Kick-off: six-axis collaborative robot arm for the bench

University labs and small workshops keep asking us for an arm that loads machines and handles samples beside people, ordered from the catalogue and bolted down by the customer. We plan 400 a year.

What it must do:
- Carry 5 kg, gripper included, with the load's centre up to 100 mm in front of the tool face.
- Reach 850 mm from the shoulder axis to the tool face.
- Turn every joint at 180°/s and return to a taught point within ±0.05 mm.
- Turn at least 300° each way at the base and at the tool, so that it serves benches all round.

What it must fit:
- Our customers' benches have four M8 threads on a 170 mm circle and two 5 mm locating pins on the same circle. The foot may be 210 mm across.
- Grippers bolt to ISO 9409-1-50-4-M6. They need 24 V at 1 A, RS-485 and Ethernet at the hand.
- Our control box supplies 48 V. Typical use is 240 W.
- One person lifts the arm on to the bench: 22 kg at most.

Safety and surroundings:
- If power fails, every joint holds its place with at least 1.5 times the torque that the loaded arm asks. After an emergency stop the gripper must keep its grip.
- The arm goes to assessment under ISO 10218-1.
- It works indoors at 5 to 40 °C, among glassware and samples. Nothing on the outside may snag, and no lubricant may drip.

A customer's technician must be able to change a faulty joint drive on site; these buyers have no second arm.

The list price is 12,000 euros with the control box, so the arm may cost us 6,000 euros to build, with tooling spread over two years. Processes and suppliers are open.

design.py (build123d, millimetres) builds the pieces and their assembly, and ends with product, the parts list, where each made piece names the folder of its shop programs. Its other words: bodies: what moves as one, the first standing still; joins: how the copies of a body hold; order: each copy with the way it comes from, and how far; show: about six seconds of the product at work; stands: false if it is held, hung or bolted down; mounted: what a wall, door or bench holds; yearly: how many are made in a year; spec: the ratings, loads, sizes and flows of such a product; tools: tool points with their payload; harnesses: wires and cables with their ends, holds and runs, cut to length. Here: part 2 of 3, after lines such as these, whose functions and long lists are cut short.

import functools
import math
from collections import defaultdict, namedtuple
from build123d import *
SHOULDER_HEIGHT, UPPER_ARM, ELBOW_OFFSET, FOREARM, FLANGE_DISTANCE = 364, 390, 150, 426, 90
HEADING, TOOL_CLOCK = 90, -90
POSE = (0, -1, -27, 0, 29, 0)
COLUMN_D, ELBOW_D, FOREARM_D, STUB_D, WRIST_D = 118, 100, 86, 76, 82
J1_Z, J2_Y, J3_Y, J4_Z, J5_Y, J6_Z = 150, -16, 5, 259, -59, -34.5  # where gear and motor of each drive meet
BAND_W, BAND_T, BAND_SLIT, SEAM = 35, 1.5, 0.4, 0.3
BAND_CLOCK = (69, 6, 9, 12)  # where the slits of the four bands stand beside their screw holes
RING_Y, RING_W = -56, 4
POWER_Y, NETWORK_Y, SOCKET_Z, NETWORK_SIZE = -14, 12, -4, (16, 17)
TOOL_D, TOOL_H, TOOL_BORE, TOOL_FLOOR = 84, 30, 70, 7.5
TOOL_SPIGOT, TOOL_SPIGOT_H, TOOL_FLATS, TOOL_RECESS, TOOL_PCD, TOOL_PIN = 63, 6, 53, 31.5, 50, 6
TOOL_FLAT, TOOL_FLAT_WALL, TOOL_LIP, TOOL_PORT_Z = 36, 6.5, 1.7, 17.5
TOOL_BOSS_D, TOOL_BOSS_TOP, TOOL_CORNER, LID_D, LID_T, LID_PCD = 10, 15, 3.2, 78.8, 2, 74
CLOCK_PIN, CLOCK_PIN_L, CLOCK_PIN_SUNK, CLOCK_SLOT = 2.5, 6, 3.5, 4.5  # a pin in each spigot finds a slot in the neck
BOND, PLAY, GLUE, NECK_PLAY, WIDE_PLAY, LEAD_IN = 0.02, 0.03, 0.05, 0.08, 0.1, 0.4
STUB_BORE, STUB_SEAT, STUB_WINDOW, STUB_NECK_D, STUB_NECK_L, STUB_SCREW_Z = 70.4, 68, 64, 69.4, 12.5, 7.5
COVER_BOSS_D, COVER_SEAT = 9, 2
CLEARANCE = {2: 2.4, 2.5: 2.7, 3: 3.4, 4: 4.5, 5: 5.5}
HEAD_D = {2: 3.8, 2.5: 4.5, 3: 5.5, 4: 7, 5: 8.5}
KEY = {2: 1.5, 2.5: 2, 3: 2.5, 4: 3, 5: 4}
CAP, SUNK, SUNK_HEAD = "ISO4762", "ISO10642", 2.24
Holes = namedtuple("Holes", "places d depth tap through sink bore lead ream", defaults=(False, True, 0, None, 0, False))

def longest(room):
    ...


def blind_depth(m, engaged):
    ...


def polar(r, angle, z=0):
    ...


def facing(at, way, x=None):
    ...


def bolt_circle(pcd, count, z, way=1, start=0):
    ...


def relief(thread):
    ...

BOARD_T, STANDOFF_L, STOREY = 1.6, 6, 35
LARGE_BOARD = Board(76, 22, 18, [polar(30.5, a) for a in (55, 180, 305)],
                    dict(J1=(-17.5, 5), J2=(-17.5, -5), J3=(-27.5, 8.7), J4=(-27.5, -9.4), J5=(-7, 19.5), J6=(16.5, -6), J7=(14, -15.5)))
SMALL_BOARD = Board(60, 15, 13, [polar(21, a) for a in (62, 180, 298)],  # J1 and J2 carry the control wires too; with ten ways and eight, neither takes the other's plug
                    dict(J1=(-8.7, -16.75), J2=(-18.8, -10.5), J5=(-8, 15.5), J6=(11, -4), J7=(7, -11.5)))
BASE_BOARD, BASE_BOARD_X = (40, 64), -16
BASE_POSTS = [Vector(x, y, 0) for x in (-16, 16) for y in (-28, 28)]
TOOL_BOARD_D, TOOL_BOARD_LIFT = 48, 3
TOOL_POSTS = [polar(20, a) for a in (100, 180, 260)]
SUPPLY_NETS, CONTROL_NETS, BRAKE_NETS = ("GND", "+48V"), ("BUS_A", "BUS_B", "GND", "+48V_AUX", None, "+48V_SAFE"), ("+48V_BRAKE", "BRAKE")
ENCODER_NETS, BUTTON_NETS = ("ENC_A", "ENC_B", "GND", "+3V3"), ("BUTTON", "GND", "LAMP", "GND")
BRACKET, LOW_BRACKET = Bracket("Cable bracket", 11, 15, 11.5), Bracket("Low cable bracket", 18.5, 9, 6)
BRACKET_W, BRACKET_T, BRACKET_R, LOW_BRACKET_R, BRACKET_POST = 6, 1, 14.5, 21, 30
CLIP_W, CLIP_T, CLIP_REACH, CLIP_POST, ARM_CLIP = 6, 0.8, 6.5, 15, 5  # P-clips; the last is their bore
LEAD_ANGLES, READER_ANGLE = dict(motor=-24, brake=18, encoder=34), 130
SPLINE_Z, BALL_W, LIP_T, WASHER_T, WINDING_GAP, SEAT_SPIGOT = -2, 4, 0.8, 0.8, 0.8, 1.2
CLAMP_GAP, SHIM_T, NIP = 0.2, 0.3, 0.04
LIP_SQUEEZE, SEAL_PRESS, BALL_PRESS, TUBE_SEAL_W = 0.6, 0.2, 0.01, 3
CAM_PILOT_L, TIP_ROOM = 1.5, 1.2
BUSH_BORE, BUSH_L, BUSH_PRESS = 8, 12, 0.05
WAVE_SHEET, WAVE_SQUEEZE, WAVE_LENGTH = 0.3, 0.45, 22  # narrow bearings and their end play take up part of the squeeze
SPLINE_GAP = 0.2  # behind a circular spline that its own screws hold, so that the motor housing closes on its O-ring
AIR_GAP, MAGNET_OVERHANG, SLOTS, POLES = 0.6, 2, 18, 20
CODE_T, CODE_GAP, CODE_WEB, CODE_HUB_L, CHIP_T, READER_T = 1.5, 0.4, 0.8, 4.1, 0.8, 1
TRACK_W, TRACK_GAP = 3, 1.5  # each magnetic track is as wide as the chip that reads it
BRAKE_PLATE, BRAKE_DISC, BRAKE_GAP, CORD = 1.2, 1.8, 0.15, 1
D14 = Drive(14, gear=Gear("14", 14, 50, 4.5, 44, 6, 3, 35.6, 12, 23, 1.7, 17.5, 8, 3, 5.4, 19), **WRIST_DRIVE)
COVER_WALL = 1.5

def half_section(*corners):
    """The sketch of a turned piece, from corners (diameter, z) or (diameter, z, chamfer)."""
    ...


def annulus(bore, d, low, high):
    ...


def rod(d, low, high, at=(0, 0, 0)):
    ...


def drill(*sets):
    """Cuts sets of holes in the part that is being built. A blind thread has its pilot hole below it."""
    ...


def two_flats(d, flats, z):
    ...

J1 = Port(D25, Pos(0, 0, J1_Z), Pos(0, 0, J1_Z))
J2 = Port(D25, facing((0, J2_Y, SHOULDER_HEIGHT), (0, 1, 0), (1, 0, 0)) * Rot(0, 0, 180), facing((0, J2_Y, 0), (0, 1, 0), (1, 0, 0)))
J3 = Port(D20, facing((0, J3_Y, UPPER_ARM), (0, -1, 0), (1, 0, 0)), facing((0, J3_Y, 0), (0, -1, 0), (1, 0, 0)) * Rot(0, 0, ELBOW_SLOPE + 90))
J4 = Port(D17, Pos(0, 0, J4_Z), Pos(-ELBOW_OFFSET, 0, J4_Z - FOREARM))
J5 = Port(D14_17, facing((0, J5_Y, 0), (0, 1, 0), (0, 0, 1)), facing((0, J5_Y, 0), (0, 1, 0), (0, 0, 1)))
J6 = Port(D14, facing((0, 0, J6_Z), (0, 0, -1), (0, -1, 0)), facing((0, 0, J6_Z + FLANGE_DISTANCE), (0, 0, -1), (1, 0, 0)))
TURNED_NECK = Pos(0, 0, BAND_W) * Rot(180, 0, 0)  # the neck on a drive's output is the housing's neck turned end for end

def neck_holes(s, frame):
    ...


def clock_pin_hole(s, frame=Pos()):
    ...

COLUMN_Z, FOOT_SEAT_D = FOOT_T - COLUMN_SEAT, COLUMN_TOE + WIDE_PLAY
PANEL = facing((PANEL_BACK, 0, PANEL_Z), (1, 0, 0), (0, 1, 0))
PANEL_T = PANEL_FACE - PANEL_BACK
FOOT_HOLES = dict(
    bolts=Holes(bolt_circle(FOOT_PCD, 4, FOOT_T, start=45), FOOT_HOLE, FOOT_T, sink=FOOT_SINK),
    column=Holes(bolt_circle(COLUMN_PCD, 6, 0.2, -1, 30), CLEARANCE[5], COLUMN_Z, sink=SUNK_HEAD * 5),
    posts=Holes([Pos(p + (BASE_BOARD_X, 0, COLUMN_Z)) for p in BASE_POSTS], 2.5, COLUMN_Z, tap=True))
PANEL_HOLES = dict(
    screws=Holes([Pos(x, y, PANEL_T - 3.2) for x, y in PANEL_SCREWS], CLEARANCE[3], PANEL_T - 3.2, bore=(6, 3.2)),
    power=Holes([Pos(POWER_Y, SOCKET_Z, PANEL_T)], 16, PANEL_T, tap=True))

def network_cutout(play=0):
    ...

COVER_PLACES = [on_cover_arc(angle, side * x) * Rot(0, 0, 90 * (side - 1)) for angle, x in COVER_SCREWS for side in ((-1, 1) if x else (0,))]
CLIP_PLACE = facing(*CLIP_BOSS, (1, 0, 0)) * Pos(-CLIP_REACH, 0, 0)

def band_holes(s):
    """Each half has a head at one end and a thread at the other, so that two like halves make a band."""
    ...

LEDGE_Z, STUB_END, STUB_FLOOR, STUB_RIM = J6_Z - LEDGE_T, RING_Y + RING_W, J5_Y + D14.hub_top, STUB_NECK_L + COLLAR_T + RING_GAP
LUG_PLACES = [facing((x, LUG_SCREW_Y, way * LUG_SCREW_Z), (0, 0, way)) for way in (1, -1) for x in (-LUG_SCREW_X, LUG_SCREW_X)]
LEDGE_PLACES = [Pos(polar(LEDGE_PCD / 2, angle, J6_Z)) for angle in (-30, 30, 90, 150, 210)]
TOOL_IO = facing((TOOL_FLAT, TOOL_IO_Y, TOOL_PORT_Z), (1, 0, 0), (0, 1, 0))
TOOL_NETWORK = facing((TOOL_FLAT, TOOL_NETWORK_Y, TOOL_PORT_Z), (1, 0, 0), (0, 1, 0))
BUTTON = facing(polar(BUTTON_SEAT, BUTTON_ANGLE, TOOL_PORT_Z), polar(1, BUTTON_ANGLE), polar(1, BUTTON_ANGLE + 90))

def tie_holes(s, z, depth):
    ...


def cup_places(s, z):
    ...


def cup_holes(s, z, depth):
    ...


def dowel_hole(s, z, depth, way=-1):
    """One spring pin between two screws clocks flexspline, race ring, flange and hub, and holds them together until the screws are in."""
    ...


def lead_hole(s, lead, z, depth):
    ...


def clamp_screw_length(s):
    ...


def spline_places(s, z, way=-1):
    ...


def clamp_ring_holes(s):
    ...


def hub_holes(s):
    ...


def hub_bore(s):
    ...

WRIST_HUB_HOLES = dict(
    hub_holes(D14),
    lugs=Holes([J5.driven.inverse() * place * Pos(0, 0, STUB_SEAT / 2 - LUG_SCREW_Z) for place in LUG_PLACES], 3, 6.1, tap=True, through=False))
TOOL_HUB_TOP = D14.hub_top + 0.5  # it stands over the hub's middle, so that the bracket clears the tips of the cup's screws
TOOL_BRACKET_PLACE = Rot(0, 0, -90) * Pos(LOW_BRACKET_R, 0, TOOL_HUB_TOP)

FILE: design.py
TOOL_HUB_HOLES = dict(hub_holes(D14), lid=Holes(bolt_circle(LID_PCD, 6, D14.hub_z, -1, 30), CLEARANCE[2.5], LID_T),
                      bracket=Holes([TOOL_BRACKET_PLACE], 2.5, TOOL_HUB_TOP - D14.hub_z, tap=True))


def make_wrist_hub():
    s, rim = D14, STUB_RIM
    with BuildPart() as hub:
        revolve(half_section((s.nose.d + 1, s.hub_z), (s.nose.d + 1, rim, SEAM), (STUB_SEAT - PLAY, rim, SEAM), (STUB_SEAT - PLAY, s.hub_top, 0.6), *hub_bore(s)), Axis.Z)
        drill(*WRIST_HUB_HOLES.values())
    return hub.part


def make_tool_hub():
    s, pilot = D14, TOOL_BORE - WIDE_PLAY
    with BuildPart() as hub:
        revolve(half_section((LID_D, s.hub_z), (LID_D, s.hub_z + LID_T, SEAM), (pilot, s.hub_z + LID_T), (pilot, TOOL_HUB_TOP, LEAD_IN),
                             (s.gear.boss_d, TOOL_HUB_TOP), (s.gear.boss_d, s.hub_top), *hub_bore(s)), Axis.Z)
        drill(*TOOL_HUB_HOLES.values())
    return hub.part


def cable_tube_holes(s):
    return dict(cup=Holes(bolt_circle(s.gear.out_pcd, s.gear.out_count, s.cup_seat + s.tube_flange, 1, 180 / s.gear.out_count), CLEARANCE[s.gear.out_screw], s.tube_flange))


def make_cable_tube(s):
    """Turns with the output and keeps the wires off the rotor shaft. Its flange is the washer of the flexspline, and the inner seal runs on its hard skin."""
    flange_top, top, stem, thread = s.cup_seat + s.tube_flange, s.roller_z + 1.5, s.tube - BOND, s.tube_thread
    end = [(thread.d, s.tube_z, SEAM), (thread.d, s.code_z + CODE_T), (stem, s.code_z + CODE_T + 1.5)] if thread else [(stem, s.tube_z, SEAM)]
    with BuildPart() as tube:
        revolve(half_section((s.tube_bore, s.tube_z, 0.2), *end, (stem, s.cup_seat), (s.gear.boss_d, s.cup_seat), (s.gear.boss_d, flange_top),
                             (s.tube, flange_top), (s.tube, top, SEAM), (s.tube_bore, top, 1 if thread else SEAM)), Axis.Z)
        if thread:
            revolve(annulus(*relief(thread)), Axis.Z, mode=Mode.SUBTRACT)
        drill(*cable_tube_holes(s).values())
    return tube.part


def motor_housing_holes(s):
    """The heads of the circular spline's screws lie in pockets."""
    face, m = SPLINE_Z if s.sandwiched else 0, s.gear.screw
    return dict(ties=Holes(bolt_circle(s.body.pcd, s.body.count, face), CLEARANCE[s.body.screw], face - s.motor_end),
                head=Holes(spline_places(s, SPLINE_Z, 1), min(HEAD_D[m] + 1, s.gear.d - s.gear.pcd - 0.1), m + 0.5, through=False))


def make_motor_housing(s):
    """A sandwiched spline leaves no room for an O-ring: flange sealant closes both its faces."""
    bore, groove, seat, lip = s.motor.d + GLUE, s.gear.d + 2.6 * CORD, s.front_ball.d + BOND, s.front_ball.d - 2
    d, floor = (s.spigot.d - 2 * WIDE_PLAY, SPLINE_Z) if s.sandwiched else (s.body.d, SPLINE_Z - SPLINE_GAP)
    rim = [(d, -CLAMP_GAP), (s.gear.d, -CLAMP_GAP)] if s.sandwiched else [(d, 0, SEAM), (groove, 0), (groove, -0.8 * CORD), (s.gear.d, -0.8 * CORD)]
    with BuildPart() as housing:
        revolve(half_section((bore, s.motor_end, LEAD_IN), (d, s.motor_end, SEAM), *rim,
                             (s.gear.d, floor), (lip, floor), (lip, s.front_ball_z + BALL_W), (seat, s.front_ball_z + BALL_W), (seat, s.wall_z, SEAM),
                             (s.motor.d - 2, s.wall_z), (s.motor.d - 2, s.stack_top), (bore, s.stack_top)), Axis.Z)
        drill(*motor_housing_holes(s).values())
    return housing.part


def shaft_flat_span(s):
    """The flats that drive the brake disc reach 0.85 past it, so that it is free to close on its plate."""
    return s.shaft_z + CODE_HUB_L + 0.2, s.seat_z - 0.5


def cam_places(s, z):
    return bolt_circle((s.tube_seal_d + s.front_ball.bore) / 2, 4, z)


def rotor_shaft_holes(s):
    return dict(cam=Holes(cam_places(s, s.shaft_top), s.cam_screw, blind_depth(s.cam_screw, s.cam_screw_l - s.cam_top + s.shaft_top), tap=True, through=False))


def make_rotor_shaft(s):
    (low, hub_z), thread = shaft_flat_span(s), s.shaft_thread
    end, journal, drum, abut = s.shaft_end - PLAY, s.ball.bore - BOND, s.motor.bore - PLAY, s.ball.bore + 2
    front, front_abut = s.front_ball.bore + BALL_PRESS, s.front_ball.bore + 2
    rear, collar, drum_z = s.rear_ball_z + BALL_W, s.stack_top + MAGNET_OVERHANG, s.stack_z - MAGNET_OVERHANG + 0.5
    with BuildPart() as shaft:
        revolve(half_section((s.shaft_bore, s.shaft_z), (thread.d, s.shaft_z, SEAM), (thread.d, low), (end, low, SEAM), (end, hub_z), (journal, hub_z + 0.5),
                             (journal, rear), (abut, rear), (abut, drum_z), (drum, drum_z, LEAD_IN), (drum, collar), (s.motor.bore + 3, collar),
                             (s.motor.bore + 3, collar + 1.5), (front_abut, collar + 1.5), (front_abut, s.front_ball_z), (front, s.front_ball_z),
                             (front, s.shaft_top, SEAM), (s.tube_seal_d, s.shaft_top, SEAM), (s.tube_seal_d, s.tube_seal_z), (s.shaft_bore, s.tube_seal_z)), Axis.Z)
        revolve(annulus(*relief(thread)), Axis.Z, mode=Mode.SUBTRACT)
        with BuildSketch(Plane.XY.offset(low)):
            with PolarLocations((s.shaft_flats - PLAY) / 2, 2, 90):
                Rectangle(2, end, align=(Align.MIN, Align.CENTER))
        extrude(amount=hub_z - low, mode=Mode.SUBTRACT)
        drill(*rotor_shaft_holes(s).values())
    return shaft.part


def brake_seat_holes(s):
    thick = s.seat_top - s.seat_z
    return dict(ties=tie_holes(s, s.seat_z + 1, s.seat_t - 1), lead=lead_hole(s, "motor", s.seat_z, thick),
                brake=Holes(bolt_circle(s.brake_pcd, 3, s.seat_z, -1, 60), s.brake.screw, thick, tap=True))


def make_brake_seat(s):
    pilot, spigot, lip, boss_top = s.cover_d - 2 * COVER_WALL - PLAY, s.motor.d + GLUE - PLAY, s.ball.d - 3, s.rear_ball_z + BALL_W
    with BuildPart() as seat:
        revolve(half_section((lip, s.seat_z), (pilot, s.seat_z, SEAM), (pilot, s.seat_z + 1), (s.body.d, s.seat_z + 1), (s.body.d, s.motor_end), (spigot, s.motor_end),
                             (spigot, s.seat_top, SEAM), (s.ball.d + 4, s.seat_top), (s.ball.d + 4, boss_top), (s.ball.d + BOND, boss_top, SEAM),
                             (s.ball.d + BOND, s.seat_z + LIP_T), (lip, s.seat_z + LIP_T)), Axis.Z)
        drill(*brake_seat_holes(s).values())
    return seat.part


def rear_cover_holes(s):
    back = [(p.X, -p.Y) for p in s.board.posts] + [(BRACKET_R, 0)]
    return dict(ties=tie_holes(s, s.tie_z, 2), posts=Holes([facing((x, y, s.cover_z), (0, 0, -1)) for x, y in back], 2.5, s.cover_t, tap=True),
                reader=Holes(bolt_circle(s.reader_pcd, 2, s.cover_z, -1, READER_ANGLE), 2, s.cover_t, tap=True),
                **{lead: lead_hole(s, lead, s.cover_z, s.cover_t) for lead in LEAD_ANGLES})


def make_rear_cover(s):
    room = s.cover_d - 2 * COVER_WALL
    if s.tube_ball:
        seat, lip = s.tube_ball.d + BOND, s.tube_ball.d - 2
        centre = [(seat, s.reader_z, SEAM), (seat, s.reader_z - BALL_W), (lip, s.reader_z - BALL_W), (lip, s.cover_z, SEAM)]
    else:
        centre = [(s.tube + 8, s.reader_z), (s.tube + 8, s.cover_z, 1.5)]
    with BuildPart() as cover:
        revolve(half_section((s.cover_d, s.cover_z, s.cover_edge), (s.cover_d, s.tie_z), (s.body.d, s.tie_z), (s.body.d, s.seat_z + 1), (room, s.seat_z + 1, SEAM),
                             (room, s.reader_z), *centre), Axis.Z)
        drill(*rear_cover_holes(s).values())
    return cover.part


def make_cable_bracket(b):
    """An angle with a waist for a cable tie. Its origin is the screw's hole."""
    with BuildPart() as bracket:
        with BuildSketch(Plane.XZ) as side:
            with BuildLine():
                Polyline((BRACKET_W / 2, 0), (-b.reach, 0), (-b.reach, b.h), (BRACKET_T - b.reach, b.h),
                         (BRACKET_T - b.reach, BRACKET_T), (BRACKET_W / 2, BRACKET_T), close=True)
            make_face()
            fillet(side.vertices().sort_by_distance((-b.reach, 0))[0], 2 * BRACKET_T)
            fillet(side.vertices().sort_by_distance((BRACKET_T - b.reach, BRACKET_T))[0], BRACKET_T)
        extrude(amount=BRACKET_W / 2, both=True)
        Hole(CLEARANCE[2.5] / 2)
        with BuildSketch(Plane.YZ):
            with Locations((-BRACKET_W / 2 - 1, b.tie), (BRACKET_W / 2 + 1, b.tie)):
                Circle(2)
        extrude(amount=-b.reach, mode=Mode.SUBTRACT)
    return bracket.part


def drive_board(board):
    with BuildPart() as bare:
        with BuildSketch():
            Circle(board.d / 2)
            with Locations((board.flat, 0)):  # the leads come up past this edge
                Rectangle(board.d, board.d, align=(Align.MIN, Align.CENTER), mode=Mode.SUBTRACT)
            Circle(board.hole / 2, mode=Mode.SUBTRACT)
            with Locations(*board.posts):
                Circle(CLEARANCE[2.5] / 2, mode=Mode.SUBTRACT)
        extrude(amount=BOARD_T)
    return bare.part


def make_large_drive_board():
    return drive_board(LARGE_BOARD)


def make_small_drive_board():
    return drive_board(SMALL_BOARD)


def make_base_board():
    with BuildPart() as bare:
        with BuildSketch():
            RectangleRounded(*BASE_BOARD, 4)
            with Locations(*BASE_POSTS):
                Circle(CLEARANCE[2.5] / 2, mode=Mode.SUBTRACT)
        extrude(amount=BOARD_T)
    return bare.part


def make_tool_board():
    with BuildPart() as bare:
        with BuildSketch():
            Circle(TOOL_BOARD_D / 2)
            with PolarLocations(TOOL_PCD / 2, 4, 45):
                Circle(TOOL_BOSS_D / 2 + 0.6, mode=Mode.SUBTRACT)
            with Locations(*TOOL_POSTS):
                Circle(CLEARANCE[2.5] / 2, mode=Mode.SUBTRACT)
        extrude(amount=BOARD_T)
    return bare.part


# ---------------------------------------------------------------- The bought pieces of a drive
def make_circular_spline(s):
    top = s.spline_top
    with BuildPart() as ring:
        revolve(half_section((s.gear.teeth_d + 0.1, SPLINE_Z), (s.gear.d - 0.02, SPLINE_Z, LEAD_IN), (s.gear.d - 0.02, top, LEAD_IN), (s.gear.teeth_d + 0.1, top)), Axis.Z)
        drill(Holes(spline_places(s, SPLINE_Z), CLEARANCE[s.gear.screw], s.gear.w))
        if s.sandwiched:
            drill(tie_holes(s, SPLINE_Z, s.gear.w))
    return ring.part


def make_flexspline(s):
    d, teeth_top, floor, boss = s.gear.teeth_d - 0.2, s.spline_top, s.cup_face - 1, s.gear.boss_d
    with BuildPart() as cup:
        revolve(half_section((d - 1.8, SPLINE_Z + 0.5), (d, SPLINE_Z + 0.5), (d, teeth_top), (d - 0.8, teeth_top + 1), (d - 0.8, floor, 1.2), (boss, floor), (boss, s.cup_face),
                             (s.tube + 0.1, s.cup_face), (s.tube + 0.1, s.cup_face - s.gear.boss_t), (boss, s.cup_face - s.gear.boss_t), (boss, floor - 0.5),
                             (d - 1.8, floor - 0.5, 0.9)), Axis.Z)
        drill(cup_holes(s, s.cup_face - s.gear.boss_t, s.gear.boss_t), dowel_hole(s, s.cup_face, s.gear.boss_t, 1))
    return cup.part


def make_wave_generator(s):
    """Its hub is centred in the shaft's mouth and screwed to its face, where it shuts in the front bearing and the inner seal."""
    low, top, tip, m = SPLINE_Z + 0.5, s.cam_top, s.shaft_top - CAM_PILOT_L, s.cam_screw
    pilot, hub, rim = s.tube_seal_d - BOND, s.front_ball.bore + 2, s.gear.teeth_d - 2.2
    track, ball = 0.82 * s.gear.teeth_d, 0.07 * s.gear.teeth_d
    with BuildPart() as cam:
        revolve(half_section((s.tube + 1, tip), (pilot, tip, SEAM), (pilot, s.shaft_top), (hub, s.shaft_top), (hub, low), (rim, low), (rim, top), (s.tube + 1, top, LEAD_IN)), Axis.Z)
        revolve(annulus(track - 0.9 * ball, track + 0.9 * ball, top - 1.5, top), Axis.Z, mode=Mode.SUBTRACT)
        add([rod(ball, top - 1.5, top - 0.5, polar(track / 2, k * 24)) for k in range(15)])
        drill(Holes(cam_places(s, top), CLEARANCE[m], top - s.shaft_top, sink=0 if s.banded else SUNK_HEAD * m))
    return cam.part


def make_roller_inner(b):
    mid, reach = (b.bore + b.d) / 2, b.w / 4
    with BuildPart() as ring:
        revolve(half_section((b.bore, 0, SEAM), (mid - 2, 0), (mid - 2, b.w / 2 - reach - 1), (mid + 2 * reach, b.w / 2), (mid - 2, b.w / 2 + reach + 1),
                             (mid - 2, b.w), (b.bore, b.w, SEAM)), Axis.Z)
    return ring.part


def make_roller_outer(b):
    mid, reach = (b.bore + b.d) / 2 + 0.1, b.w / 4
    with BuildPart() as ring:
        revolve(half_section((mid + 1, 0), (b.d, 0, SEAM), (b.d, b.w, SEAM), (mid + 1, b.w), (mid + 1, b.w / 2 + reach - 0.5), (mid + 2 * reach, b.w / 2),
                             (mid + 1, b.w / 2 - reach + 0.5)), Axis.Z)
    return ring.part


def raceway(d, w):
    return [(d, w / 2 - 0.6), (d - 1, w / 2), (d, w / 2 + 0.6)]


def make_ball_inner(b):
    with BuildPart() as ring:
        revolve(half_section((b.bore, 0, 0.2), (b.bore + 2.2, 0), *raceway(b.bore + 2.2, b.w), (b.bore + 2.2, b.w), (b.bore, b.w, 0.2)), Axis.Z)
    return ring.part


def make_ball_outer(b):
    with BuildPart() as ring:
        revolve(half_section((b.bore + 2.3, 0.3), (b.d - 2.2, 0.3), (b.d - 2.2, 0), (b.d, 0, 0.2), (b.d, b.w, 0.2), (b.d - 2.2, b.w),
                             (b.d - 2.2, b.w - 0.3), (b.bore + 2.3, b.w - 0.3), *raceway(b.bore + 2.3, b.w)[::-1]), Axis.Z)
    return ring.part


def wave_count(b):
    return round(math.pi * b.d / WAVE_LENGTH)


def make_wave_washer(b):
    """Its waves stand higher than their gap, and preload the rotor's bearings with more than the rotor weighs."""
    rise, waves = WASHER_T + WAVE_SQUEEZE - WAVE_SHEET, wave_count(b)
    rims = [Edge.make_spline([polar(d / 2, phase / waves, rise * math.sin(math.radians(phase / 2)) ** 2) for phase in range(0, 360 * waves, 45)], periodic=True)
            for d in (b.d - 3, b.d - 0.4)]
    with BuildPart() as washer:
        add(Solid.extrude(Face.make_surface_from_curves(*rims), (0, 0, WAVE_SHEET)))
    return washer.part


def lip_seal(shaft, bore, low, top):
    """Its open side faces down."""
    lip, rim, web = shaft - LIP_SQUEEZE, bore + SEAL_PRESS, min((bore - shaft) / 6, 1)
    with BuildPart() as seal:
        revolve(half_section((rim, low), (rim, top), (shaft + 1.5 * web, top), (lip, low + 0.6), (shaft, low), (shaft + 1.4 * web, low),
                             (shaft + 2.6 * web, top - 0.8), (bore - 2 * web, top - 0.8), (bore - 2 * web, low)), Axis.Z)
    return seal.part


def make_lip_seal(s):
    return lip_seal(s.land_d, s.seal_d, s.roller_top + 0.5, s.clamp_top)


def make_tube_seal(s):
    """Shuts the gap between rotor shaft and cable tube, and so keeps the gear's grease from brake and encoders."""
    return lip_seal(s.tube, s.tube_seal_d, -TUBE_SEAL_W, 0)


def make_shim(s):
    with BuildPart() as shim:
        revolve(annulus(s.roller.bore + WIDE_PLAY, s.land_d, s.roller_z - SHIM_T, s.roller_z), Axis.Z)
    return shim.part


def make_o_ring(s):
    with BuildPart() as ring:
        Torus((s.gear.d + CORD) / 2, CORD / 2)
    return ring.part


def make_stator(s):
    with BuildPart() as stack:
        with BuildSketch(Plane.XY.offset(s.stack_z)):
            Circle(s.motor.d / 2)
            Circle(s.motor.gap_d / 2, mode=Mode.SUBTRACT)
            with PolarLocations(s.motor.gap_d / 2, SLOTS, LEAD_ANGLES["motor"] + 10):
                Rectangle(2.4, 1.2, mode=Mode.SUBTRACT)
        extrude(amount=s.motor.stack)
    return stack.part


def make_windings(s):
    """Both end windings, and the sleeve in which the three phases pass the brake."""
    inner, outer, low, top = s.motor.gap_d + 2.6, s.motor.d - 2 * s.motor.rim, s.stack_z - s.overhang, s.stack_top + s.overhang
    with BuildPart() as coils:
        revolve(half_section((inner, s.stack_top), (outer, s.stack_top), (outer, top, 0.7), (inner, top, 0.7)), Axis.Z)
        revolve(half_section((inner, low, 0.7), (outer, low, 0.7), (outer, s.stack_z), (inner, s.stack_z)), Axis.Z)
        with Locations((0, 0, low), (0, 0, top)):
            with PolarLocations(s.lead_r, SLOTS, LEAD_ANGLES["motor"] + 10):
                Box(outer - inner, 1, 1.5 * s.overhang, mode=Mode.SUBTRACT)
        add(rod(s.lead_d, s.cover_z, low + 1, polar(s.lead_r, LEAD_ANGLES["motor"])))
    return coils.part


def make_magnet_ring(s):
    r = s.motor.gap_d / 2 - AIR_GAP
    with BuildPart() as ring:
        with BuildSketch(Plane.XY.offset(s.stack_z - MAGNET_OVERHANG)):
            Circle(r)
            Circle(s.motor.bore / 2, mode=Mode.SUBTRACT)
            with PolarLocations(r, POLES):
                Rectangle(r - s.motor.bore / 2, 0.5, mode=Mode.SUBTRACT)
        extrude(amount=s.motor.stack + 2 * MAGNET_OVERHANG)
    return ring.part


def brake_screw_length(s):
    return longest(s.brake.length + s.brake.screw / 2)


def brake_screw_places(s):
    return bolt_circle(s.brake_pcd, 3, s.seat_z + 1.5 * s.brake.screw - brake_screw_length(s), -1, 60)


def make_brake_body(s):
    """Friction plate, spacers, armature and coil of a spring-applied brake."""
    m, bore, plate = s.brake.screw, s.shaft_end + 4, s.seat_z - BRAKE_PLATE
    armature = plate - BRAKE_DISC
    with BuildPart() as body:
        revolve(annulus(bore, s.brake.d, plate, s.seat_z), Axis.Z)
        revolve(half_section((bore, s.brake_z), (s.brake.d, s.brake_z, SEAM), (s.brake.d, armature - 1.8), (s.brake.d - 1, armature - 1.8), (s.brake.d - 1, armature - 1.5),
                             (s.brake.d, armature - 1.5), (s.brake.d, armature), (bore, armature)), Axis.Z)
        add([rod(HEAD_D[m], armature, plate, polar(s.brake_pcd / 2, angle)) for angle in (60, 180, 300)])
        drill(Holes(brake_screw_places(s), CLEARANCE[m], s.brake.length, bore=(HEAD_D[m] + 0.3, s.brake.length)))
        with Locations(Rot(0, 0, LEAD_ANGLES["brake"]) * Pos(s.lead_r + 1.3, 0, s.brake_z)):
            Box(6, 3, 3, align=(Align.MAX, Align.CENTER, Align.MIN))
        add(rod(2.2, s.cover_z, s.brake_z, polar(s.lead_r, LEAD_ANGLES["brake"])))
    return body.part


def make_brake_disc(s):
    """Drawn released, with its running gap on both faces. It floats on the shaft's flats."""
    top = s.seat_z - BRAKE_PLATE - BRAKE_GAP
    with BuildPart() as disc:
        add(rod(s.brake_pcd - HEAD_D[s.brake.screw] - 1, top - BRAKE_DISC + 2 * BRAKE_GAP, top))
        add(rod(s.shaft_end + 3, s.seat_z - 4.5, top))
        extrude(two_flats(s.shaft_end, s.shaft_flats, s.brake_z), s.brake.length, mode=Mode.SUBTRACT)
    return disc.part


def make_motor_code_ring(s):
    """Screws onto the rotor shaft until its web meets the shaft's end; a pin spanner takes it off."""
    inner, outer, hub, web = 2 * s.motor_track - TRACK_W, 2 * s.motor_track + TRACK_W, s.shaft_thread.d + 3, s.shaft_z - CODE_WEB
    with BuildPart() as ring:
        revolve(half_section((s.shaft_bore, s.shaft_z), (s.shaft_bore, web), (inner, web), (inner, s.code_z), (outer, s.code_z), (outer, s.shaft_z), (hub, s.shaft_z),
                             (hub, s.shaft_z + CODE_HUB_L), (s.shaft_thread.d, s.shaft_z + CODE_HUB_L), (s.shaft_thread.d, s.shaft_z)), Axis.Z)
        drill(Holes(bolt_circle(inner - 3, 2, web, -1), 1.2, CODE_WEB))
    return ring.part


def make_output_code_ring(s):
    """Screws onto the cable tube until its lip meets the tube's end, which sets the air gap. Its hub is the tube's rear journal."""
    low, outer, bore, top = s.tube_z - CODE_WEB, 2 * s.output_track + TRACK_W, s.tube_thread.d, s.code_z + CODE_T
    with BuildPart() as ring:
        revolve(half_section((s.tube_bore, low, 0.6), (s.tube_ball.bore - BOND, low, SEAM), (s.tube_ball.bore - BOND, s.code_z), (outer, s.code_z), (outer, top),
                             (bore, top, SEAM), (bore, s.tube_z), (s.tube_bore, s.tube_z)), Axis.Z)
        with BuildSketch(Plane.XY.offset(s.reader_z + 0.2)):  # spanner flats
            with PolarLocations(s.tube_ball.bore / 2, 2):
                Rectangle(1, outer)
        extrude(amount=s.code_z - s.reader_z - 0.2, mode=Mode.SUBTRACT)
    return ring.part


def make_encoder_reader(s):
    """A sensor chip under the middle of each track; a second one under the motor's track counts its turns without power."""
    top = s.reader_z + READER_T
    chips = [polar(s.motor_track, angle, top) for angle in (180, 270)] + ([polar(s.output_track, 90, top)] if s.tube_ball else [])
    with BuildPart() as reader:
        with BuildSketch(Plane.XY.offset(s.reader_z)):
            Circle(s.reader_pcd / 2 - 1)
            SlotCenterToCenter(s.reader_pcd, 5.5, rotation=READER_ANGLE)
            with Locations(polar(s.lead_r / 2, LEAD_ANGLES["encoder"])):
                SlotCenterToCenter(s.lead_r, 4, rotation=LEAD_ANGLES["encoder"])
            Circle(s.reader_bore / 2 - 0.2, mode=Mode.SUBTRACT)
            with PolarLocations(s.reader_pcd / 2, 2, READER_ANGLE):
                Circle(1.1, mode=Mode.SUBTRACT)
        extrude(amount=READER_T)
        with Locations(*chips):
            Box(TRACK_W, TRACK_W, CHIP_T, align=(Align.CENTER, Align.CENTER, Align.MIN))
        add(rod(2.5, s.cover_z, s.reader_z, polar(s.lead_r, LEAD_ANGLES["encoder"])))
    return reader.part


# ---------------------------------------------------------------- Sockets and fasteners
def round_socket(thread, behind, flats, collar, nose_d, nose_l, pins):
    """A panel socket that screws in from the front; its collar bears on z = 0."""
    with BuildPart() as socket:
        with BuildSketch():
            RegularPolygon(flats / 2, 6, major_radius=False)
            Circle(0.55 * flats, mode=Mode.INTERSECT)
        extrude(amount=collar)
        revolve(half_section((0, -behind), (thread, -behind, SEAM), (thread, 0), (nose_d, collar), (nose_d, nose_l, LEAD_IN), (nose_d - 2.4, nose_l),
                             (nose_d - 2.4, collar), (nose_d - 4, collar), (nose_d - 4, nose_l - 0.5), (0, nose_l - 0.5)), Axis.Z)
        spots = [polar(r, 360 * k / count) for r, count in pins for k in range(count)]
        add([rod(nose_d / 12, 0, nose_l, spot) for spot in spots], mode=Mode.SUBTRACT)
    return socket.part


def make_power_socket():
    return round_socket(16, PANEL_T, 21, 3, 19, 22, [(4.5, 6), (0, 1)])


def make_tool_socket():
    return round_socket(12, TOOL_FLAT_WALL, 15, 3, 13.5, 11, [(3.4, 9), (1.2, 3)])


def make_tool_network_socket():
    return round_socket(8, TOOL_FLAT_WALL, 11, 2, 9.5, 4, [(1.6, 4)])


def make_network_socket():
    """Takes an RJ45 plug."""
    with BuildPart() as socket:
        extrude(network_cutout(0.1), PANEL_T)
        extrude(Pos(0, 0, PANEL_T) * network_cutout(-2), 1)
        with Locations((NETWORK_Y, SOCKET_Z)):  # its back, with the catches behind the panel
            Box(10, NETWORK_SIZE[1] + 1, 2, align=(Align.CENTER, Align.CENTER, Align.MAX))
        chamfer(socket.edges().group_by(Axis.Z)[0].filter_by(Axis.X), 1.2)
        with BuildSketch(Plane.XY.offset(PANEL_T + 1)):
            with Locations((NETWORK_Y, SOCKET_Z + 1)):
                Rectangle(11.9, 7)
                Rectangle(6.2, 6, align=(Align.CENTER, Align.MAX))
        extrude(amount=-PANEL_T, mode=Mode.SUBTRACT)
    return socket.part


BUTTON_L = 10


def make_button():
    with BuildPart() as button:
        revolve(half_section((0, -BUTTON_L), (10, -BUTTON_L, SEAM), (10, 0), (12, 0), (12, 1.8, 0.5), (9.6, 1.8), (9.6, 1), (8, 1), (8, 2, SEAM), (0, 2)), Axis.Z)
    return button.part


def make_screw(kind, m, length):
    with BuildPart() as bolt:
        if kind == CAP:
            top, key, head = m, KEY[m], [(m, 0), (HEAD_D[m], 0), (HEAD_D[m], m)]
        else:
            top, key, head = 0, 0.8 * KEY[m], [(m, (1 - SUNK_HEAD) * m / 2), (SUNK_HEAD * m, 0)]
        revolve(half_section((0, -length), (m, -length), *head, (0, top)), Axis.Z)
        with BuildSketch(Plane.XY.offset(top)):
            RegularPolygon(key / 2, 6, major_radius=False)
        extrude(amount=-m / 2, mode=Mode.SUBTRACT)
    return bolt.part


STUD_L, STANDOFF_DEPTH = 6, 5


def make_standoff(length):
    with BuildPart() as post:
        with BuildSketch():
            RegularPolygon(2.5, 6, major_radius=False)
        extrude(amount=length)
        add(rod(2.5, -STUD_L, 0))
        add(rod(2.5, length - STANDOFF_DEPTH, length), mode=Mode.SUBTRACT)
    return post.part


def make_spacer():
    with BuildPart() as sleeve:
        revolve(annulus(3.2, 6, 0, TOOL_BOARD_LIFT), Axis.Z)
    return sleeve.part


def make_cable_bush():
    """Lines the mouth of a wrist drive, so that the wires touch no metal edge."""
    d = D14.tube + BUSH_PRESS
    with BuildPart() as bush:
        revolve(half_section((BUSH_BORE, -BUSH_L, SEAM), (d, -BUSH_L, SEAM), (d, 0), (BUSH_BORE, 0, LEAD_IN)), Axis.Z)
    return bush.part


def make_cable_clip(bore):
    """A P-clip, shut. Its origin is the screw's hole."""
    with BuildPart() as clip:
        with BuildSketch(Plane.XZ):
            with Locations((-CLIP_W / 2, 0)):
                Rectangle(CLIP_REACH + CLIP_W / 2, 2 * CLIP_T, align=Align.MIN)
            with Locations((CLIP_REACH, CLIP_T + bore / 2)):
                Circle(bore / 2 + CLIP_T)
                Circle(bore / 2, mode=Mode.SUBTRACT)
        extrude(amount=CLIP_W / 2, both=True)
        Hole(CLEARANCE[2.5] / 2)
    return clip.part


def make_dowel(s):
    d, length = s.dowel
    with BuildPart() as pin:
        revolve(half_section((0.6 * d, 0), (d, 0, d / 10), (d, length, d / 10), (0.6 * d, length)), Axis.Z)
        Box(d, d / 10, length, align=(Align.MIN, Align.CENTER, Align.MIN), mode=Mode.SUBTRACT)
    return pin.part


def make_clock_pin():
    with BuildPart() as pin:
        revolve(half_section((0, 0), (CLOCK_PIN, 0, SEAM), (CLOCK_PIN, CLOCK_PIN_L, SEAM), (0, CLOCK_PIN_L)), Axis.Z)
    return pin.part


LINKS = ("base", "shoulder", "upper arm", "elbow", "forearm", "wrist", "flange")
CHAIN = (((0, 0, 0), (0, 0, 1)), ((0, 0, SHOULDER_HEIGHT), (0, -1, 0)), ((0, 0, UPPER_ARM), (0, -1, 0)),
         ((-ELBOW_OFFSET, 0, -FOREARM), (0, 0, -1)), ((0, 0, 0), (0, -1, 0)), ((0, 0, -FLANGE_DISTANCE), (0, 0, -1)))
FRAMES = {"base": Rot(0, 0, HEADING)}
for parent, child, (offset_to, turn_axis), pose_angle in zip(LINKS, LINKS[1:], CHAIN, POSE):
    FRAMES[child] = FRAMES[parent] * Location(offset_to, turn_axis, pose_angle)
FRAMES["flange"] *= Rot(0, 0, TOOL_CLOCK)
UP, DOWN = (0, 0, 1), (0, 0, -1)
PLACES, BODIES, JOINS = defaultdict(list), defaultdict(list), []


def point(frame, *at):
    return [round(v, 3) for v in (frame * Pos(*at)).position]


def way(frame, along=UP):
    return [round(v, 7) for v in (frame * Pos(along)).position - frame.position]


def put(name, body, place):
    """Registers one copy of a piece, and gives the copy's name."""
    PLACES[name].append(place)
    BODIES[body].append(f"{name}-{len(PLACES[name])}")
    return BODIES[body][-1]


def step(names, frame, along=UP, travel=40):
    return {"put": [names] if isinstance(names, str) else list(names), "from": way(frame, along), "travel": travel}


def group(name, first, *steps):
    return {"group": name, "steps": [{"put": [first]}, *steps]}


SCREWS = {}


def screws(kind, m, length, body, frame, places, well=2):
    """Puts screws at their places, and gives the steps that drive them in."""
    name = f"{'Cap' if kind == CAP else 'Countersunk'} screw M{m}x{length}"
    SCREWS[name] = (kind, m, length)
    by_way = defaultdict(list)
    for place in places:
        by_way[tuple(way(frame * place))].append(put(name, body, frame * place))
    return [{"put": names, "from": list(along), "travel": length + well} for along, names in by_way.items()]


def bracket(b, body, place):
    name = put(b.name, body, place)
    return (b, name, place), [step(name, place, UP, 10), *screws(CAP, 2.5, 4, body, place, [Pos(0, 0, BRACKET_T)])]

def cable_clip(bore, body, place):
    """Gives the hold that a clip makes, and the steps that fit it."""
    name = put(f"Cable clip {bore}", body, place)
    return ({"by": name, "at": point(place, CLIP_REACH, 0, CLIP_T + bore / 2), "along": way(place, (0, 1, 0))},
            [step(name, place, UP, 10), *screws(CAP, 2.5, 5, body, place, [Pos(0, 0, 2 * CLIP_T)])])


def board_stack(body, frame, posts, *storeys, post=None):
    """Boards on standoffs, one above the other; each storey is a board's name and the length of its standoffs. A post for the wires may stand for one screw."""
    boards, steps = [], []
    for name, lift in storeys:
        steps.append(step([put(f"Standoff {lift}", body, frame * Pos(p)) for p in posts], frame, UP, 10))
        frame = frame * Pos(0, 0, lift)
        boards.append((put(name, body, frame), frame))
        steps.append(step(boards[-1][0], frame))
        frame = frame * Pos(0, 0, BOARD_T)
    places = [Pos(p) for p in posts]
    if post:
        steps.append(step(put(f"Standoff {post.length}", body, frame * places.pop(post.place)), frame, UP, 10))
    return boards, steps + screws(CAP, 2.5, 5, body, frame, places)


class Joint:
    """Places all copies of one drive, and keeps the steps that build it on the bench."""

    def __init__(self, number, port, housing, output, hub=None, storeys=(), post=None):
        s, n, gear = port.drive, port.drive.size, port.drive.gear.name
        self.name, self.drive, self.housing_body, self.output_body = f"J{number}", s, housing, output
        self.rotor_body = rotor = f"{self.name} rotor"
        self.frame, self.out = frame, out = FRAMES[housing] * port.housed, FRAMES[output] * port.driven
        self.back = frame * Pos(0, 0, s.cover_z) * Rot(180, 0, 0)

        def fixed(name, z=0):
            return put(name, housing, frame * Pos(0, 0, z))

        def driven(name, z=0):
            return put(name, output, out * Pos(0, 0, z))

        def spinning(name, z=0):
            return put(name, rotor, frame * Pos(0, 0, z))

        def front(*names):
            return step(names, frame, UP, 70)

        def behind(*names):
            return step(names, frame, DOWN, 110)

        def ball_bearing(b, z, inner):
            return fixed(f"Ball bearing {b.bore} outer ring", z), inner(f"Ball bearing {b.bore} inner ring", z)

        # Output side, with both splines in mesh
        self.gear_housing = fixed("Flanged gear housing 14" if port is J6 else f"Gear housing {n}")
        clamp, seal, tube = fixed(f"Clamp ring {n}"), fixed(f"Lip seal {n}"), driven(f"Cable tube {n}")
        self.hub, self.flexspline = driven(hub or f"Output hub {n}"), driven(f"Flexspline {gear}")
        flange = driven(f"Output flange {n}")
        dowel = put(f"Dowel {n}", output, out * dowel_hole(s, s.cup_face - s.gear.boss_t + SEAM, 0, 1).places[0])
        liner = [] if s.banded else [driven("Cable bush", s.hub_top)]
        JOINS.extend([name, flange, "press"] for name in (dowel, *liner))
        steps = [front(fixed(f"Output bearing {n} outer ring", s.roller_z), driven(f"Output bearing {n} inner ring", s.roller_z)), front(clamp), front(seal),
                 *screws(CAP if s.banded else SUNK, s.nose.screw, clamp_screw_length(s), housing, frame, clamp_ring_holes(s)["clamp"].places),
                 front(flange), *map(front, liner), front("@flange" if port is J6 else self.hub), behind(driven(f"Shim {n}")), behind(driven(f"Race ring {n}")), behind(dowel),
                 behind(self.flexspline), behind(tube), *screws(CAP, s.gear.out_screw, longest(s.hub_top - s.cup_seat), output, out, cup_places(s, s.cup_seat)),
                 behind(fixed(f"Circular spline {gear}")), *screws(CAP, s.gear.screw, s.spline_screw_l, housing, frame, spline_places(s, SPLINE_Z))]
        spigots = [(self.gear_housing, housing, frame)] * (port is not J6) + [(self.hub, output, out * TURNED_NECK)] * s.banded
        for piece, body, spigot in spigots:
            place = clock_pin_hole(s, spigot).places[0] * Pos(0, 0, -CLOCK_PIN_SUNK)
            pin = put("Clock pin", body, place)
            JOINS.append([pin, piece, "glue"])  # m6 in a reamed hole, with retaining compound
            steps.append(step(pin, place, UP, 10))

        # Motor. Its wave generator goes into the gear last, while the shaft is turned slowly.
        case, shaft = fixed(f"Motor housing {gear}"), spinning(f"Rotor shaft {n}")
        self.stator, self.windings, self.magnets = fixed(f"Stator {n}"), fixed(f"Windings {n}"), spinning(f"Rotor magnets {n}")
        self.wave_generator = spinning(f"Wave generator {gear}")
        tube_seal = put(f"Tube seal {s.tube}", rotor, frame * facing((0, 0, s.tube_seal_z), DOWN))
        front_ball, rear_ball = ball_bearing(s.front_ball, s.front_ball_z, spinning), ball_bearing(s.ball, s.rear_ball_z, spinning)
        self.groups = [
            group(f"{self.name} shaft", shaft, behind(self.magnets), front(tube_seal), front(*front_ball), behind(*rear_ball)),
            group(f"{self.name} motor", case, behind(self.stator, self.windings), behind(f"@{self.name} shaft"),
                  behind(fixed(f"Wave washer {n}", s.seat_z + LIP_T)), behind(fixed(f"Brake seat {n}")), front(self.wave_generator),
                  *screws(CAP if s.banded else SUNK, s.cam_screw, s.cam_screw_l, rotor, frame, cam_places(s, s.cam_top)),
                  *([] if s.sandwiched else [front(fixed(f"O-ring {n}", -0.4 * CORD))]))]
        JOINS.extend([[seal, clamp, "press"], [tube_seal, shaft, "press"], [self.stator, case, "glue"], [self.magnets, shaft, "glue"],
                      [front_ball[0], case, "glue"], [front_ball[1], shaft, "press"], [rear_ball[1], shaft, "glue"]])

        # Brake, encoders and rear cover
        self.brake, self.reader, self.cover = fixed(f"Brake {n}"), fixed(f"Encoder reader {n}"), fixed(f"Rear cover {n}")
        steps += [behind(f"@{self.name} motor"), behind(self.brake, spinning(f"Brake disc {n}")),
                  *screws(CAP, s.brake.screw, brake_screw_length(s), housing, frame, brake_screw_places(s)), behind(spinning(f"Motor code ring {n}"))]
        cover_steps = [front(self.reader), *screws(CAP, 2, longest(READER_T + s.cover_t), housing, frame, bolt_circle(s.reader_pcd, 2, s.reader_z + READER_T, 1, READER_ANGLE))]
        if s.tube_ball:
            tube_ball = ball_bearing(s.tube_ball, s.reader_z - BALL_W, driven)
            JOINS.append([tube_ball[0], self.cover, "glue"])  # the journal slides in this bearing, so that the cover comes off
            steps.append(behind(driven(f"Output code ring {n}")))
            cover_steps.insert(0, front(*tube_ball))
        self.groups.append(group(f"{self.name} cover", self.cover, *cover_steps))
        steps += [behind(f"@{self.name} cover"), *screws(CAP, s.body.screw, s.tie_length, housing, frame, rear_cover_holes(s)["ties"].places)]

        # Cable brackets and drive board
        self.brackets = {}
        spots = {"rear": (housing, self.back * Pos(BRACKET_R, 0, 0)), "hub": (output, out * Pos(BRACKET_R, 0, s.hub_top))} if s.banded else {}
        if port is J6:
            spots = {"rim": (housing, self.back * Pos(BRACKET_R, 0, 0) * Rot(0, 0, 180))}
        for key, (body, place) in spots.items():
            self.brackets[key], fitting = bracket(BRACKET, body, place)
            steps += fitting
        if storeys:
            self.boards, fitting = board_stack(housing, self.back, s.board.posts, *storeys, post=post)
            steps += fitting
        if post:
            top = self.boards[-1][1] * Pos(s.board.posts[post.place] + (0, 0, BOARD_T + post.length))
            if port is J6:  # the tool's wires are tied high under the cap, which gives them length to twist in
                self.brackets["rear"], fitting = bracket(LOW_BRACKET, housing, top * Rot(0, 0, 180))
            else:  # a clip takes the swing of the long bundle that comes through the link off the plugs
                self.clip, fitting = cable_clip(ARM_CLIP, housing, top * Rot(0, 0, 135))
            steps += fitting
        self.groups.append(group(self.name, self.gear_housing, *steps))

    def neck_screws(self, output=False):
        s = self.drive
        body, frame = (self.output_body, self.out * TURNED_NECK) if output else (self.housing_body, self.frame)
        return screws(SUNK, s.spigot.screw, s.neck_screw_l, body, frame, neck_holes(s, Pos()).places)

    def band(self, clock):
        """Both halves come along the link's free side; the first is then turned round to the other side."""
        s, side, steps, bolts = self.drive, self.frame * Rot(0, 0, clock), [], []
        for turn in (180, 0):
            frame = side * Rot(0, 0, turn)
            half = put(f"Band half {s.size}", self.housing_body, frame)
            JOINS.append([half, self.gear_housing, "clamp"])
            steps.append({"put": [half], "path": [way(side, (0, 28, 0)), way(side, (0, 2, -70)), way(side, (0, 40, 0))],
                          **({"turn": {"at": point(side, 0, 0, 0), "axis": way(side), "angle": turn}} if turn else {})})
            bolt, = screws(CAP, 2.5, 12, self.housing_body, frame, band_holes(s)["head"].places)
            bolts.append({"put": bolt["put"], "path": [way(frame, (0, 32, 0)), way(frame, (22, 50, 0))]})
        return steps + bolts


def build_base(joint):
    """The foot plate closes the column last, so that the base board can be plugged while it hangs below."""
    base, panel = FRAMES["base"], FRAMES["base"] * PANEL
    plate, column, face = put("Foot plate", "base", base), put("Column", "base", base), put("Socket panel", "base", panel)
    network = put("Network socket", "base", panel)
    JOINS.append([network, face, "snap"])
    _, board = board_stack("base", base * Pos(BASE_BOARD_X, 0, COLUMN_Z), BASE_POSTS, ("Base board", STANDOFF_L))
    return [group("panel", face, step(put("Power socket", "base", panel * PANEL_HOLES["power"].places[0]), panel), step(network, panel)),
            *joint.groups, {"put": [column]}, step("@J1", base, UP, 100), *joint.neck_screws(),
            step("@panel", panel), *screws(CAP, 3, 16, "base", panel, PANEL_HOLES["screws"].places),
            group("foot", plate, *board), step("@foot", base, DOWN), *screws(SUNK, 5, 20, "base", base, FOOT_HOLES["column"].places)]


def build_tool_flange(joint):
    flange = FRAMES["flange"]
    cup = put("Tool flange", "flange", flange)
    floor = flange * Pos(0, 0, TOOL_FLOOR)
    board = [step([put("Spacer", "flange", floor * Pos(p)) for p in TOOL_POSTS], flange), step(put("Tool board", "flange", floor * Pos(0, 0, TOOL_BOARD_LIFT)), flange),
             *screws(CAP, 2.5, 8, "flange", floor * Pos(0, 0, TOOL_BOARD_LIFT + BOARD_T), [Pos(p) for p in TOOL_POSTS])]
    ports = (("Tool socket", TOOL_IO), ("Tool network socket", TOOL_NETWORK), ("Button", BUTTON))
    joint.brackets["hub"], fitting = bracket(LOW_BRACKET, "flange", joint.out * TOOL_BRACKET_PLACE)
    return [group("lid", joint.hub, *fitting),
            group("flange", cup, *board, *[step(put(name, "flange", flange * place), flange * place) for name, place in ports],
                  step("@lid", flange), *screws(CAP, 2.5, 6, "flange", joint.out, TOOL_HUB_HOLES["lid"].places))]


Post = namedtuple("Post", "place length")
LARGE, SMALL = ("Large drive board", STANDOFF_L), ("Small drive board", STANDOFF_L)
DRIVES = [Joint(1, J1, "base", "shoulder", storeys=[LARGE]),
          Joint(2, J2, "shoulder", "upper arm", storeys=[LARGE], post=Post(0, CLIP_POST)),
          Joint(3, J3, "upper arm", "elbow", storeys=[LARGE], post=Post(0, CLIP_POST)),
          Joint(4, J4, "forearm", "elbow", storeys=[SMALL, (SMALL[0], STOREY)]),  # the upper board drives J5
          Joint(5, J5, "forearm", "wrist", hub="Wrist hub"),
          Joint(6, J6, "wrist", "flange", hub="Tool hub", storeys=[SMALL], post=Post(1, BRACKET_POST))]


def build_arm():
    """The arm goes together from the base outward, each drive as a module built on the bench. J5's board comes with J4."""
    order, (j4, j5, j6) = [], DRIVES[3:]
    forearm, wrist = FRAMES["forearm"], FRAMES["wrist"]
    for joint, clock in zip(DRIVES[:3], BAND_CLOCK):
        shell = put(joint.output_body.capitalize(), joint.output_body, FRAMES[joint.output_body])
        if joint is not DRIVES[0]:
            order += [*joint.groups, step(f"@{joint.name}", joint.frame, UP, 100), *joint.neck_screws()]
        order += [step(shell, joint.frame, UP, 60), *joint.neck_screws(output=True), *joint.band(clock)]
    order += [*j4.groups, step("@J4", j4.frame, DOWN, 60), *j4.neck_screws(output=True),
              step(put("Forearm", "forearm", forearm), j4.frame, DOWN, 120), *j4.neck_screws(), *j4.band(BAND_CLOCK[3])]
    j5.clip, fitting = cable_clip(ARM_CLIP, "forearm", forearm * CLIP_PLACE)
    ring = put("Wrist ring", "wrist", j5.out * Pos(0, 0, RING_Y - J5_Y))
    order += [*fitting, *j5.groups, step("@J5", j5.frame, UP, 60), *j5.neck_screws(),
              step(put("Forearm cover", "forearm", forearm), forearm, (1, 0, 0), FOREARM_D),
              *screws(CAP, 2.5, 6, "forearm", forearm, [place * Pos(0, 0, COVER_SEAT) for place in COVER_PLACES], 25),
              group("tee", put("Wrist", "wrist", wrist), step(ring, j5.frame, DOWN)), step("@tee", j5.frame, UP, 25), *screws(CAP, 3, 8, "wrist", wrist, LUG_PLACES)]
    cap = put("Wrist cap", "wrist", wrist)
    order += [*build_tool_flange(j6), *j6.groups, step("@J6", j6.frame, UP, 90), *screws(CAP, 3, 12, "wrist", wrist, LEDGE_PLACES, 130), step(cap, wrist, UP, 13)]
    JOINS.extend([[ring, "Wrist-1", "glue"], [cap, "Wrist-1", "snap"]])
    return order


ORDER = build_base(DRIVES[0]) + build_arm()

# ---------------------------------------------------------------- Wiring
# Three 48 V rails come from the control box and go from board to board through the hollow joints.
# +48V feeds only the bridges: 3 A typical, 9.2 A with J2 at its rated torque and speed, 19 A peak for under a second.
#   Its fuse is a 12.5 A time-lag cartridge (IEC 60127-2), which bears that peak for many minutes, in clips on the base board; behind it are AWG16 or two AWG20 (14 A).
#   Further fuses: 5 A behind J3 (AWG22), 3 A behind J4 (AWG22) and J5 (AWG24).
#   The box's braking chopper sits on the arm's side of its contactor. A diode across the base's fuse leads to it what the motors give back, even if that fuse is open.
# +48V_SAFE feeds only brakes and gate drivers: 1.2 A, with a 3 A fuse on the base board (AWG24) and 0.5 A at each brake.
#   It passes the box's two stop contacts and nothing in the arm can feed it, so they shut all six brakes and kill the gates without software.
#   The stop is of category 1: the drives ramp down, and the contacts open after a fixed delay.
# +48V_AUX feeds controllers, encoders, bus and tool: 1.1 A, with a 3 A fuse on the base board (AWG24).
#   The stop does not cut it: the gripper keeps its hold, and the drives watch the run-down and the brakes.
# +12V (gates, 0.3 A) and +3V3 (logic and encoders, 0.15 A of 0.3): stepped down on each drive board. +24V (tool, limited to 1.5 A): made on the tool board.
# Each motor, brake and encoder is plugged into J5, J6 and J7 of its own drive board; the button into J3 of the tool board.
# RS-485 joins the box, the six drives and the tool board on one twisted pair; each encoder has a pair of its own.
# Ethernet runs from the base's RJ45 to the flange's M8 socket on two 100 ohm pairs. It touches no board, and parts at plug pairs behind the drives.
# All that passes a joint is fine-stranded PTFE wire without a common jacket, held at both ends and free to slide in the tube.
#   The ties stand on the axis, 150 mm apart at J1, 127 at J4 and 122 at J6. A full turn so asks 2400, 2840 and 2960 degrees a metre;
#   the thickest wires there (AWG20, 22, 24) bear 2550, 2990 and 3440.
# The lamps on the boards are for the test bench, and are hidden in the finished arm.
HARNESSES = []
COLOURS = ("brown", "blue", "white", "green", "pink", "yellow", "black", "grey", "red", "violet", "orange", "white-green")
PHASES = {25: ("AWG18 silicone", 6.5), 20: ("AWG20 silicone", 5.1), 17: ("AWG20 PTFE", 3.9), 14: ("AWG22 PTFE", 2.4)}  # wire, rms amps
PLUG_PINS, RJ45_PINS, M8_PINS = ((1, 2), (3, 4)), ((1, 2), (3, 6)), ((1, 4), (2, 3))  # Ethernet's sending and receiving pairs
FREE_LENGTHS = {
    "J1 motor": [70], "J1 brake": [39], "J1 encoder": [40], "J2 motor": [70], "J2 brake": [39], "J2 encoder": [40], "J3 motor": [65],
    "J3 brake": [34], "J3 encoder": [36], "J4 motor": [65], "J4 brake": [35], "J4 encoder": [38], "J6 motor": [60], "J6 brake": [32],
    "J6 encoder": [36], "Power inlet": [28, 48, 50], "Network inlet": [80], "Base to J1, supply": [75], "Base to J1, control": [85],
    "J1 to J2": [60, 55, 162, 43, 215, 50, 60, 75], "J2 to J3": [60, 55, 162, 43, 500, 50, 60, 75], "J3 to J4": [65, 55, 146, 300, 138, 44, 90],
    "J4 to J5": [75], "Forearm": [65, 75, 88, 182, 65, 43, 70, 33, 70, 65, 75, 75], "J6 to tool": [47, 50, 126, 66, 82], "Tool socket": [17], "Button": [13],
}


def harness(name, after, ends, runs, wires, holds=None):
    """The free lengths of a harness are set into its runs, one after each end or hold."""
    lengths, laid = iter(FREE_LENGTHS.get(name, ())), []
    for run in runs:
        via = run["via"] if isinstance(run, dict) else run
        via = [item for stop in via[:-1] for item in ([stop, next(lengths, 0)] if isinstance(stop, str) else [stop])] + via[-1:]
        laid.append(run | {"via": via} if isinstance(run, dict) else via)
    HARNESSES.append({"name": name, "after": after, "ends": ends, "holds": holds or {}, "runs": laid, "wires": wires})


def plug(board, ref, **more):
    return {"board": board[0], "ref": ref, **more}


def over(board, at, height):
    return point(board[1], *at, height)


def flying_lead(copy, frame, pitch):
    return {"on": copy, "by": "lead", "at": point(frame, 0, 0, 0), "out": way(frame), "row": way(frame, (0, 1, 0)), "pitch": pitch}


def coupling(joint, at, arriving, leaving):
    """The halves of an Ethernet plug pair that lies over a drive's top board: that of the harness which arrives, and that of the one which leaves."""
    frame = joint.boards[-1][1] * Pos(at)
    half = {"body": joint.housing_body, "by": "PicoBlade 4", "at": point(frame, 0, 0, 0), "row": way(frame, (0, 1, 0))}
    return (half | {"out": way(frame, (1, 0, 0)), "mates": f"{leaving}.net in"},
            half | {"out": way(frame, (-1, 0, 0)), "mates": f"{arriving}.net out"})


def tie(joint, key, bundle=5):
    b, name, place = joint.brackets[key]
    return {"tie": name, "at": point(place, -b.reach - bundle / 2, 0, b.tie), "along": way(place)}


def cores(nets, start, end, size, amps, colours=COLOURS, first=(1, 1)):
    return [[net, f"{start}.{first[0] + k}", f"{end}.{first[1] + k}", f"{size} {colours[k]}", amps] for k, net in enumerate(nets)]


def pair(nets, start, end, gauge, colours=("yellow", "blue"), pins=((1, 2), (1, 2))):
    """Two wires twisted together from end to end, one turn in 12 mm, without a jacket."""
    return [[net, f"{start}.{a}", f"{end}.{b}", f"AWG{gauge} PTFE flex twisted pair {colour}", 0.05] for net, a, b, colour in zip(nets, *pins, colours)]


def twisted(*via):
    return {"via": list(via), "cover": "twisted"}


def supply(start, end, size, amps):
    return cores(SUPPLY_NETS, start, end, size, amps, ("black", "red"))


def control(start, end, aux_amps, safe_amps=0):
    """The bus, the rail that stays live and, up to the last brake, the stop's rail, with one ground for both."""
    rails = ((3, "grey", round(aux_amps + safe_amps, 2)), (4, "violet", aux_amps), (6, "orange", safe_amps))
    return pair(CONTROL_NETS[:2], start, end, 26) + [[CONTROL_NETS[pin - 1], f"{start}.{pin}", f"{end}.{pin}", f"AWG24 PTFE flex {colour}", amps]
                                                     for pin, colour, amps in rails if amps]


def bus(start, end, size, amps, safe_amps):
    """Control and fused supply, from a plug of eight to one of ten."""
    return control(start, end, 1, safe_amps) + cores(("GND", "+48V_OUT>+48V"), start, end, size, amps, ("black", "red"), (7, 7))


def ethernet(start=PLUG_PINS, end=PLUG_PINS):
    return [cable for name, colour, *pins in zip(("TX", "RX"), ("orange", "green"), start, end)
            for cable in pair((f"ETH_{name}+", f"ETH_{name}-"), "net in", "net out", 28, (f"white-{colour}", colour), pins)]


def drive_leads(joint, board):
    """For motor, brake and encoder: ends, wires, and where lead and socket lie on the drive's back."""
    s, (size, amps) = joint.drive, PHASES[joint.drive.size]
    encoder = pair(ENCODER_NETS[:2], "encoder", "J7", 30) + cores(ENCODER_NETS[2:], "encoder", "J7", "AWG30 PTFE", 0.1, ("black", "red"), (3, 3))
    for lead, copy, ref, pitch, wires in (("motor", joint.windings, "J5", 1.2, cores("UVW", "motor", "J5", size, amps, ("red", "yellow", "blue"))),
                                          ("brake", joint.brake, "J6", 0.9, cores(BRAKE_NETS, "brake", "J6", "AWG26 PTFE", 0.2, ("red", "black"))),
                                          ("encoder", joint.reader, "J7", 0.5, encoder)):
        spot = polar(s.lead_r, -LEAD_ANGLES[lead])
        ends = {lead: flying_lead(copy, joint.back * Pos(spot), pitch), ref: plug(board, ref, fitted_in_place=True)}
        yield lead, ref, ends, wires, spot, Vector(s.board.sockets[ref])


def flange_lead(name, place, behind):
    return flying_lead(f"{name}-1", FRAMES["flange"] * place * Pos(0, 0, -behind) * Rot(0, 180, 90), 0.7)


def wire_drives():
    for joint in DRIVES[:4] + DRIVES[5:]:
        board = joint.boards[0]
        for lead, ref, ends, wires, spot, socket in drive_leads(joint, board):
            arch = over(board, tuple((spot + socket) / 2)[:2], 26 if lead == "motor" else 15)
            harness(f"{joint.name} {lead}", board[0], ends, [[lead, over(board, tuple(spot)[:2], 6), arch, ref]], wires)


def wire_base():
    panel, board, drive = FRAMES["base"] * PANEL * Rot(0, 180, 0), ("Base board-1", PLACES["Base board"][0]), DRIVES[0].boards[0]
    harness("Power inlet", "@panel", {"socket": flying_lead("Power socket-1", panel * Pos(-POWER_Y, SOCKET_Z), 2.2), "J1": plug(board, "J1"), "J3": plug(board, "J3", keyed="marked IN")},
            [["socket", "fork"], ["fork", over(board, (22, -17), 36), "J1"], ["fork", over(board, (22, -6), 32), "J3"]],
            cores(("GND", "+48V_IN"), "socket", "J1", "AWG16 PTFE", 12, ("black", "red")) + pair(CONTROL_NETS[:2], "socket", "J3", 26, pins=((3, 4), (1, 2)))
            + [["GND", "socket.5", "J3.3", "AWG22 PTFE grey", 2.3], ["+48V_AUX_IN", "socket.6", "J3.4", "AWG22 PTFE violet", 1.1],
               ["+48V_SAFE_IN", "socket.7", "J3.6", "AWG22 PTFE orange", 1.2]],
            {"fork": {"at": over(board, (45, -14), 22), "along": way(board[1], (-1, 0, 0.6))}})
    harness("Network inlet", "@panel", {"net in": flying_lead("Network socket-1", panel * Pos(-NETWORK_Y, SOCKET_Z, 2), 1), "net out": COUPLINGS[1][0]},
            [twisted("net in", over(board, (45, 16), 24), "net out")], ethernet(start=RJ45_PINS))
    harness("Base to J1, supply", drive[0], {"out": plug(board, "J2"), "in": plug(drive, "J1")},
            [["out", over(board, (0, -25), 34), over(board, (8, -5), 36), "in"]], supply("out", "in", "AWG16 silicone", 12))
    harness("Base to J1, control", drive[0], {"out": plug(board, "J4", keyed="marked OUT"), "in": plug(drive, "J3")},
            [["out", over(board, (-10, 22), 34), "in"]], control("out", "in", 1.1, 1.2))
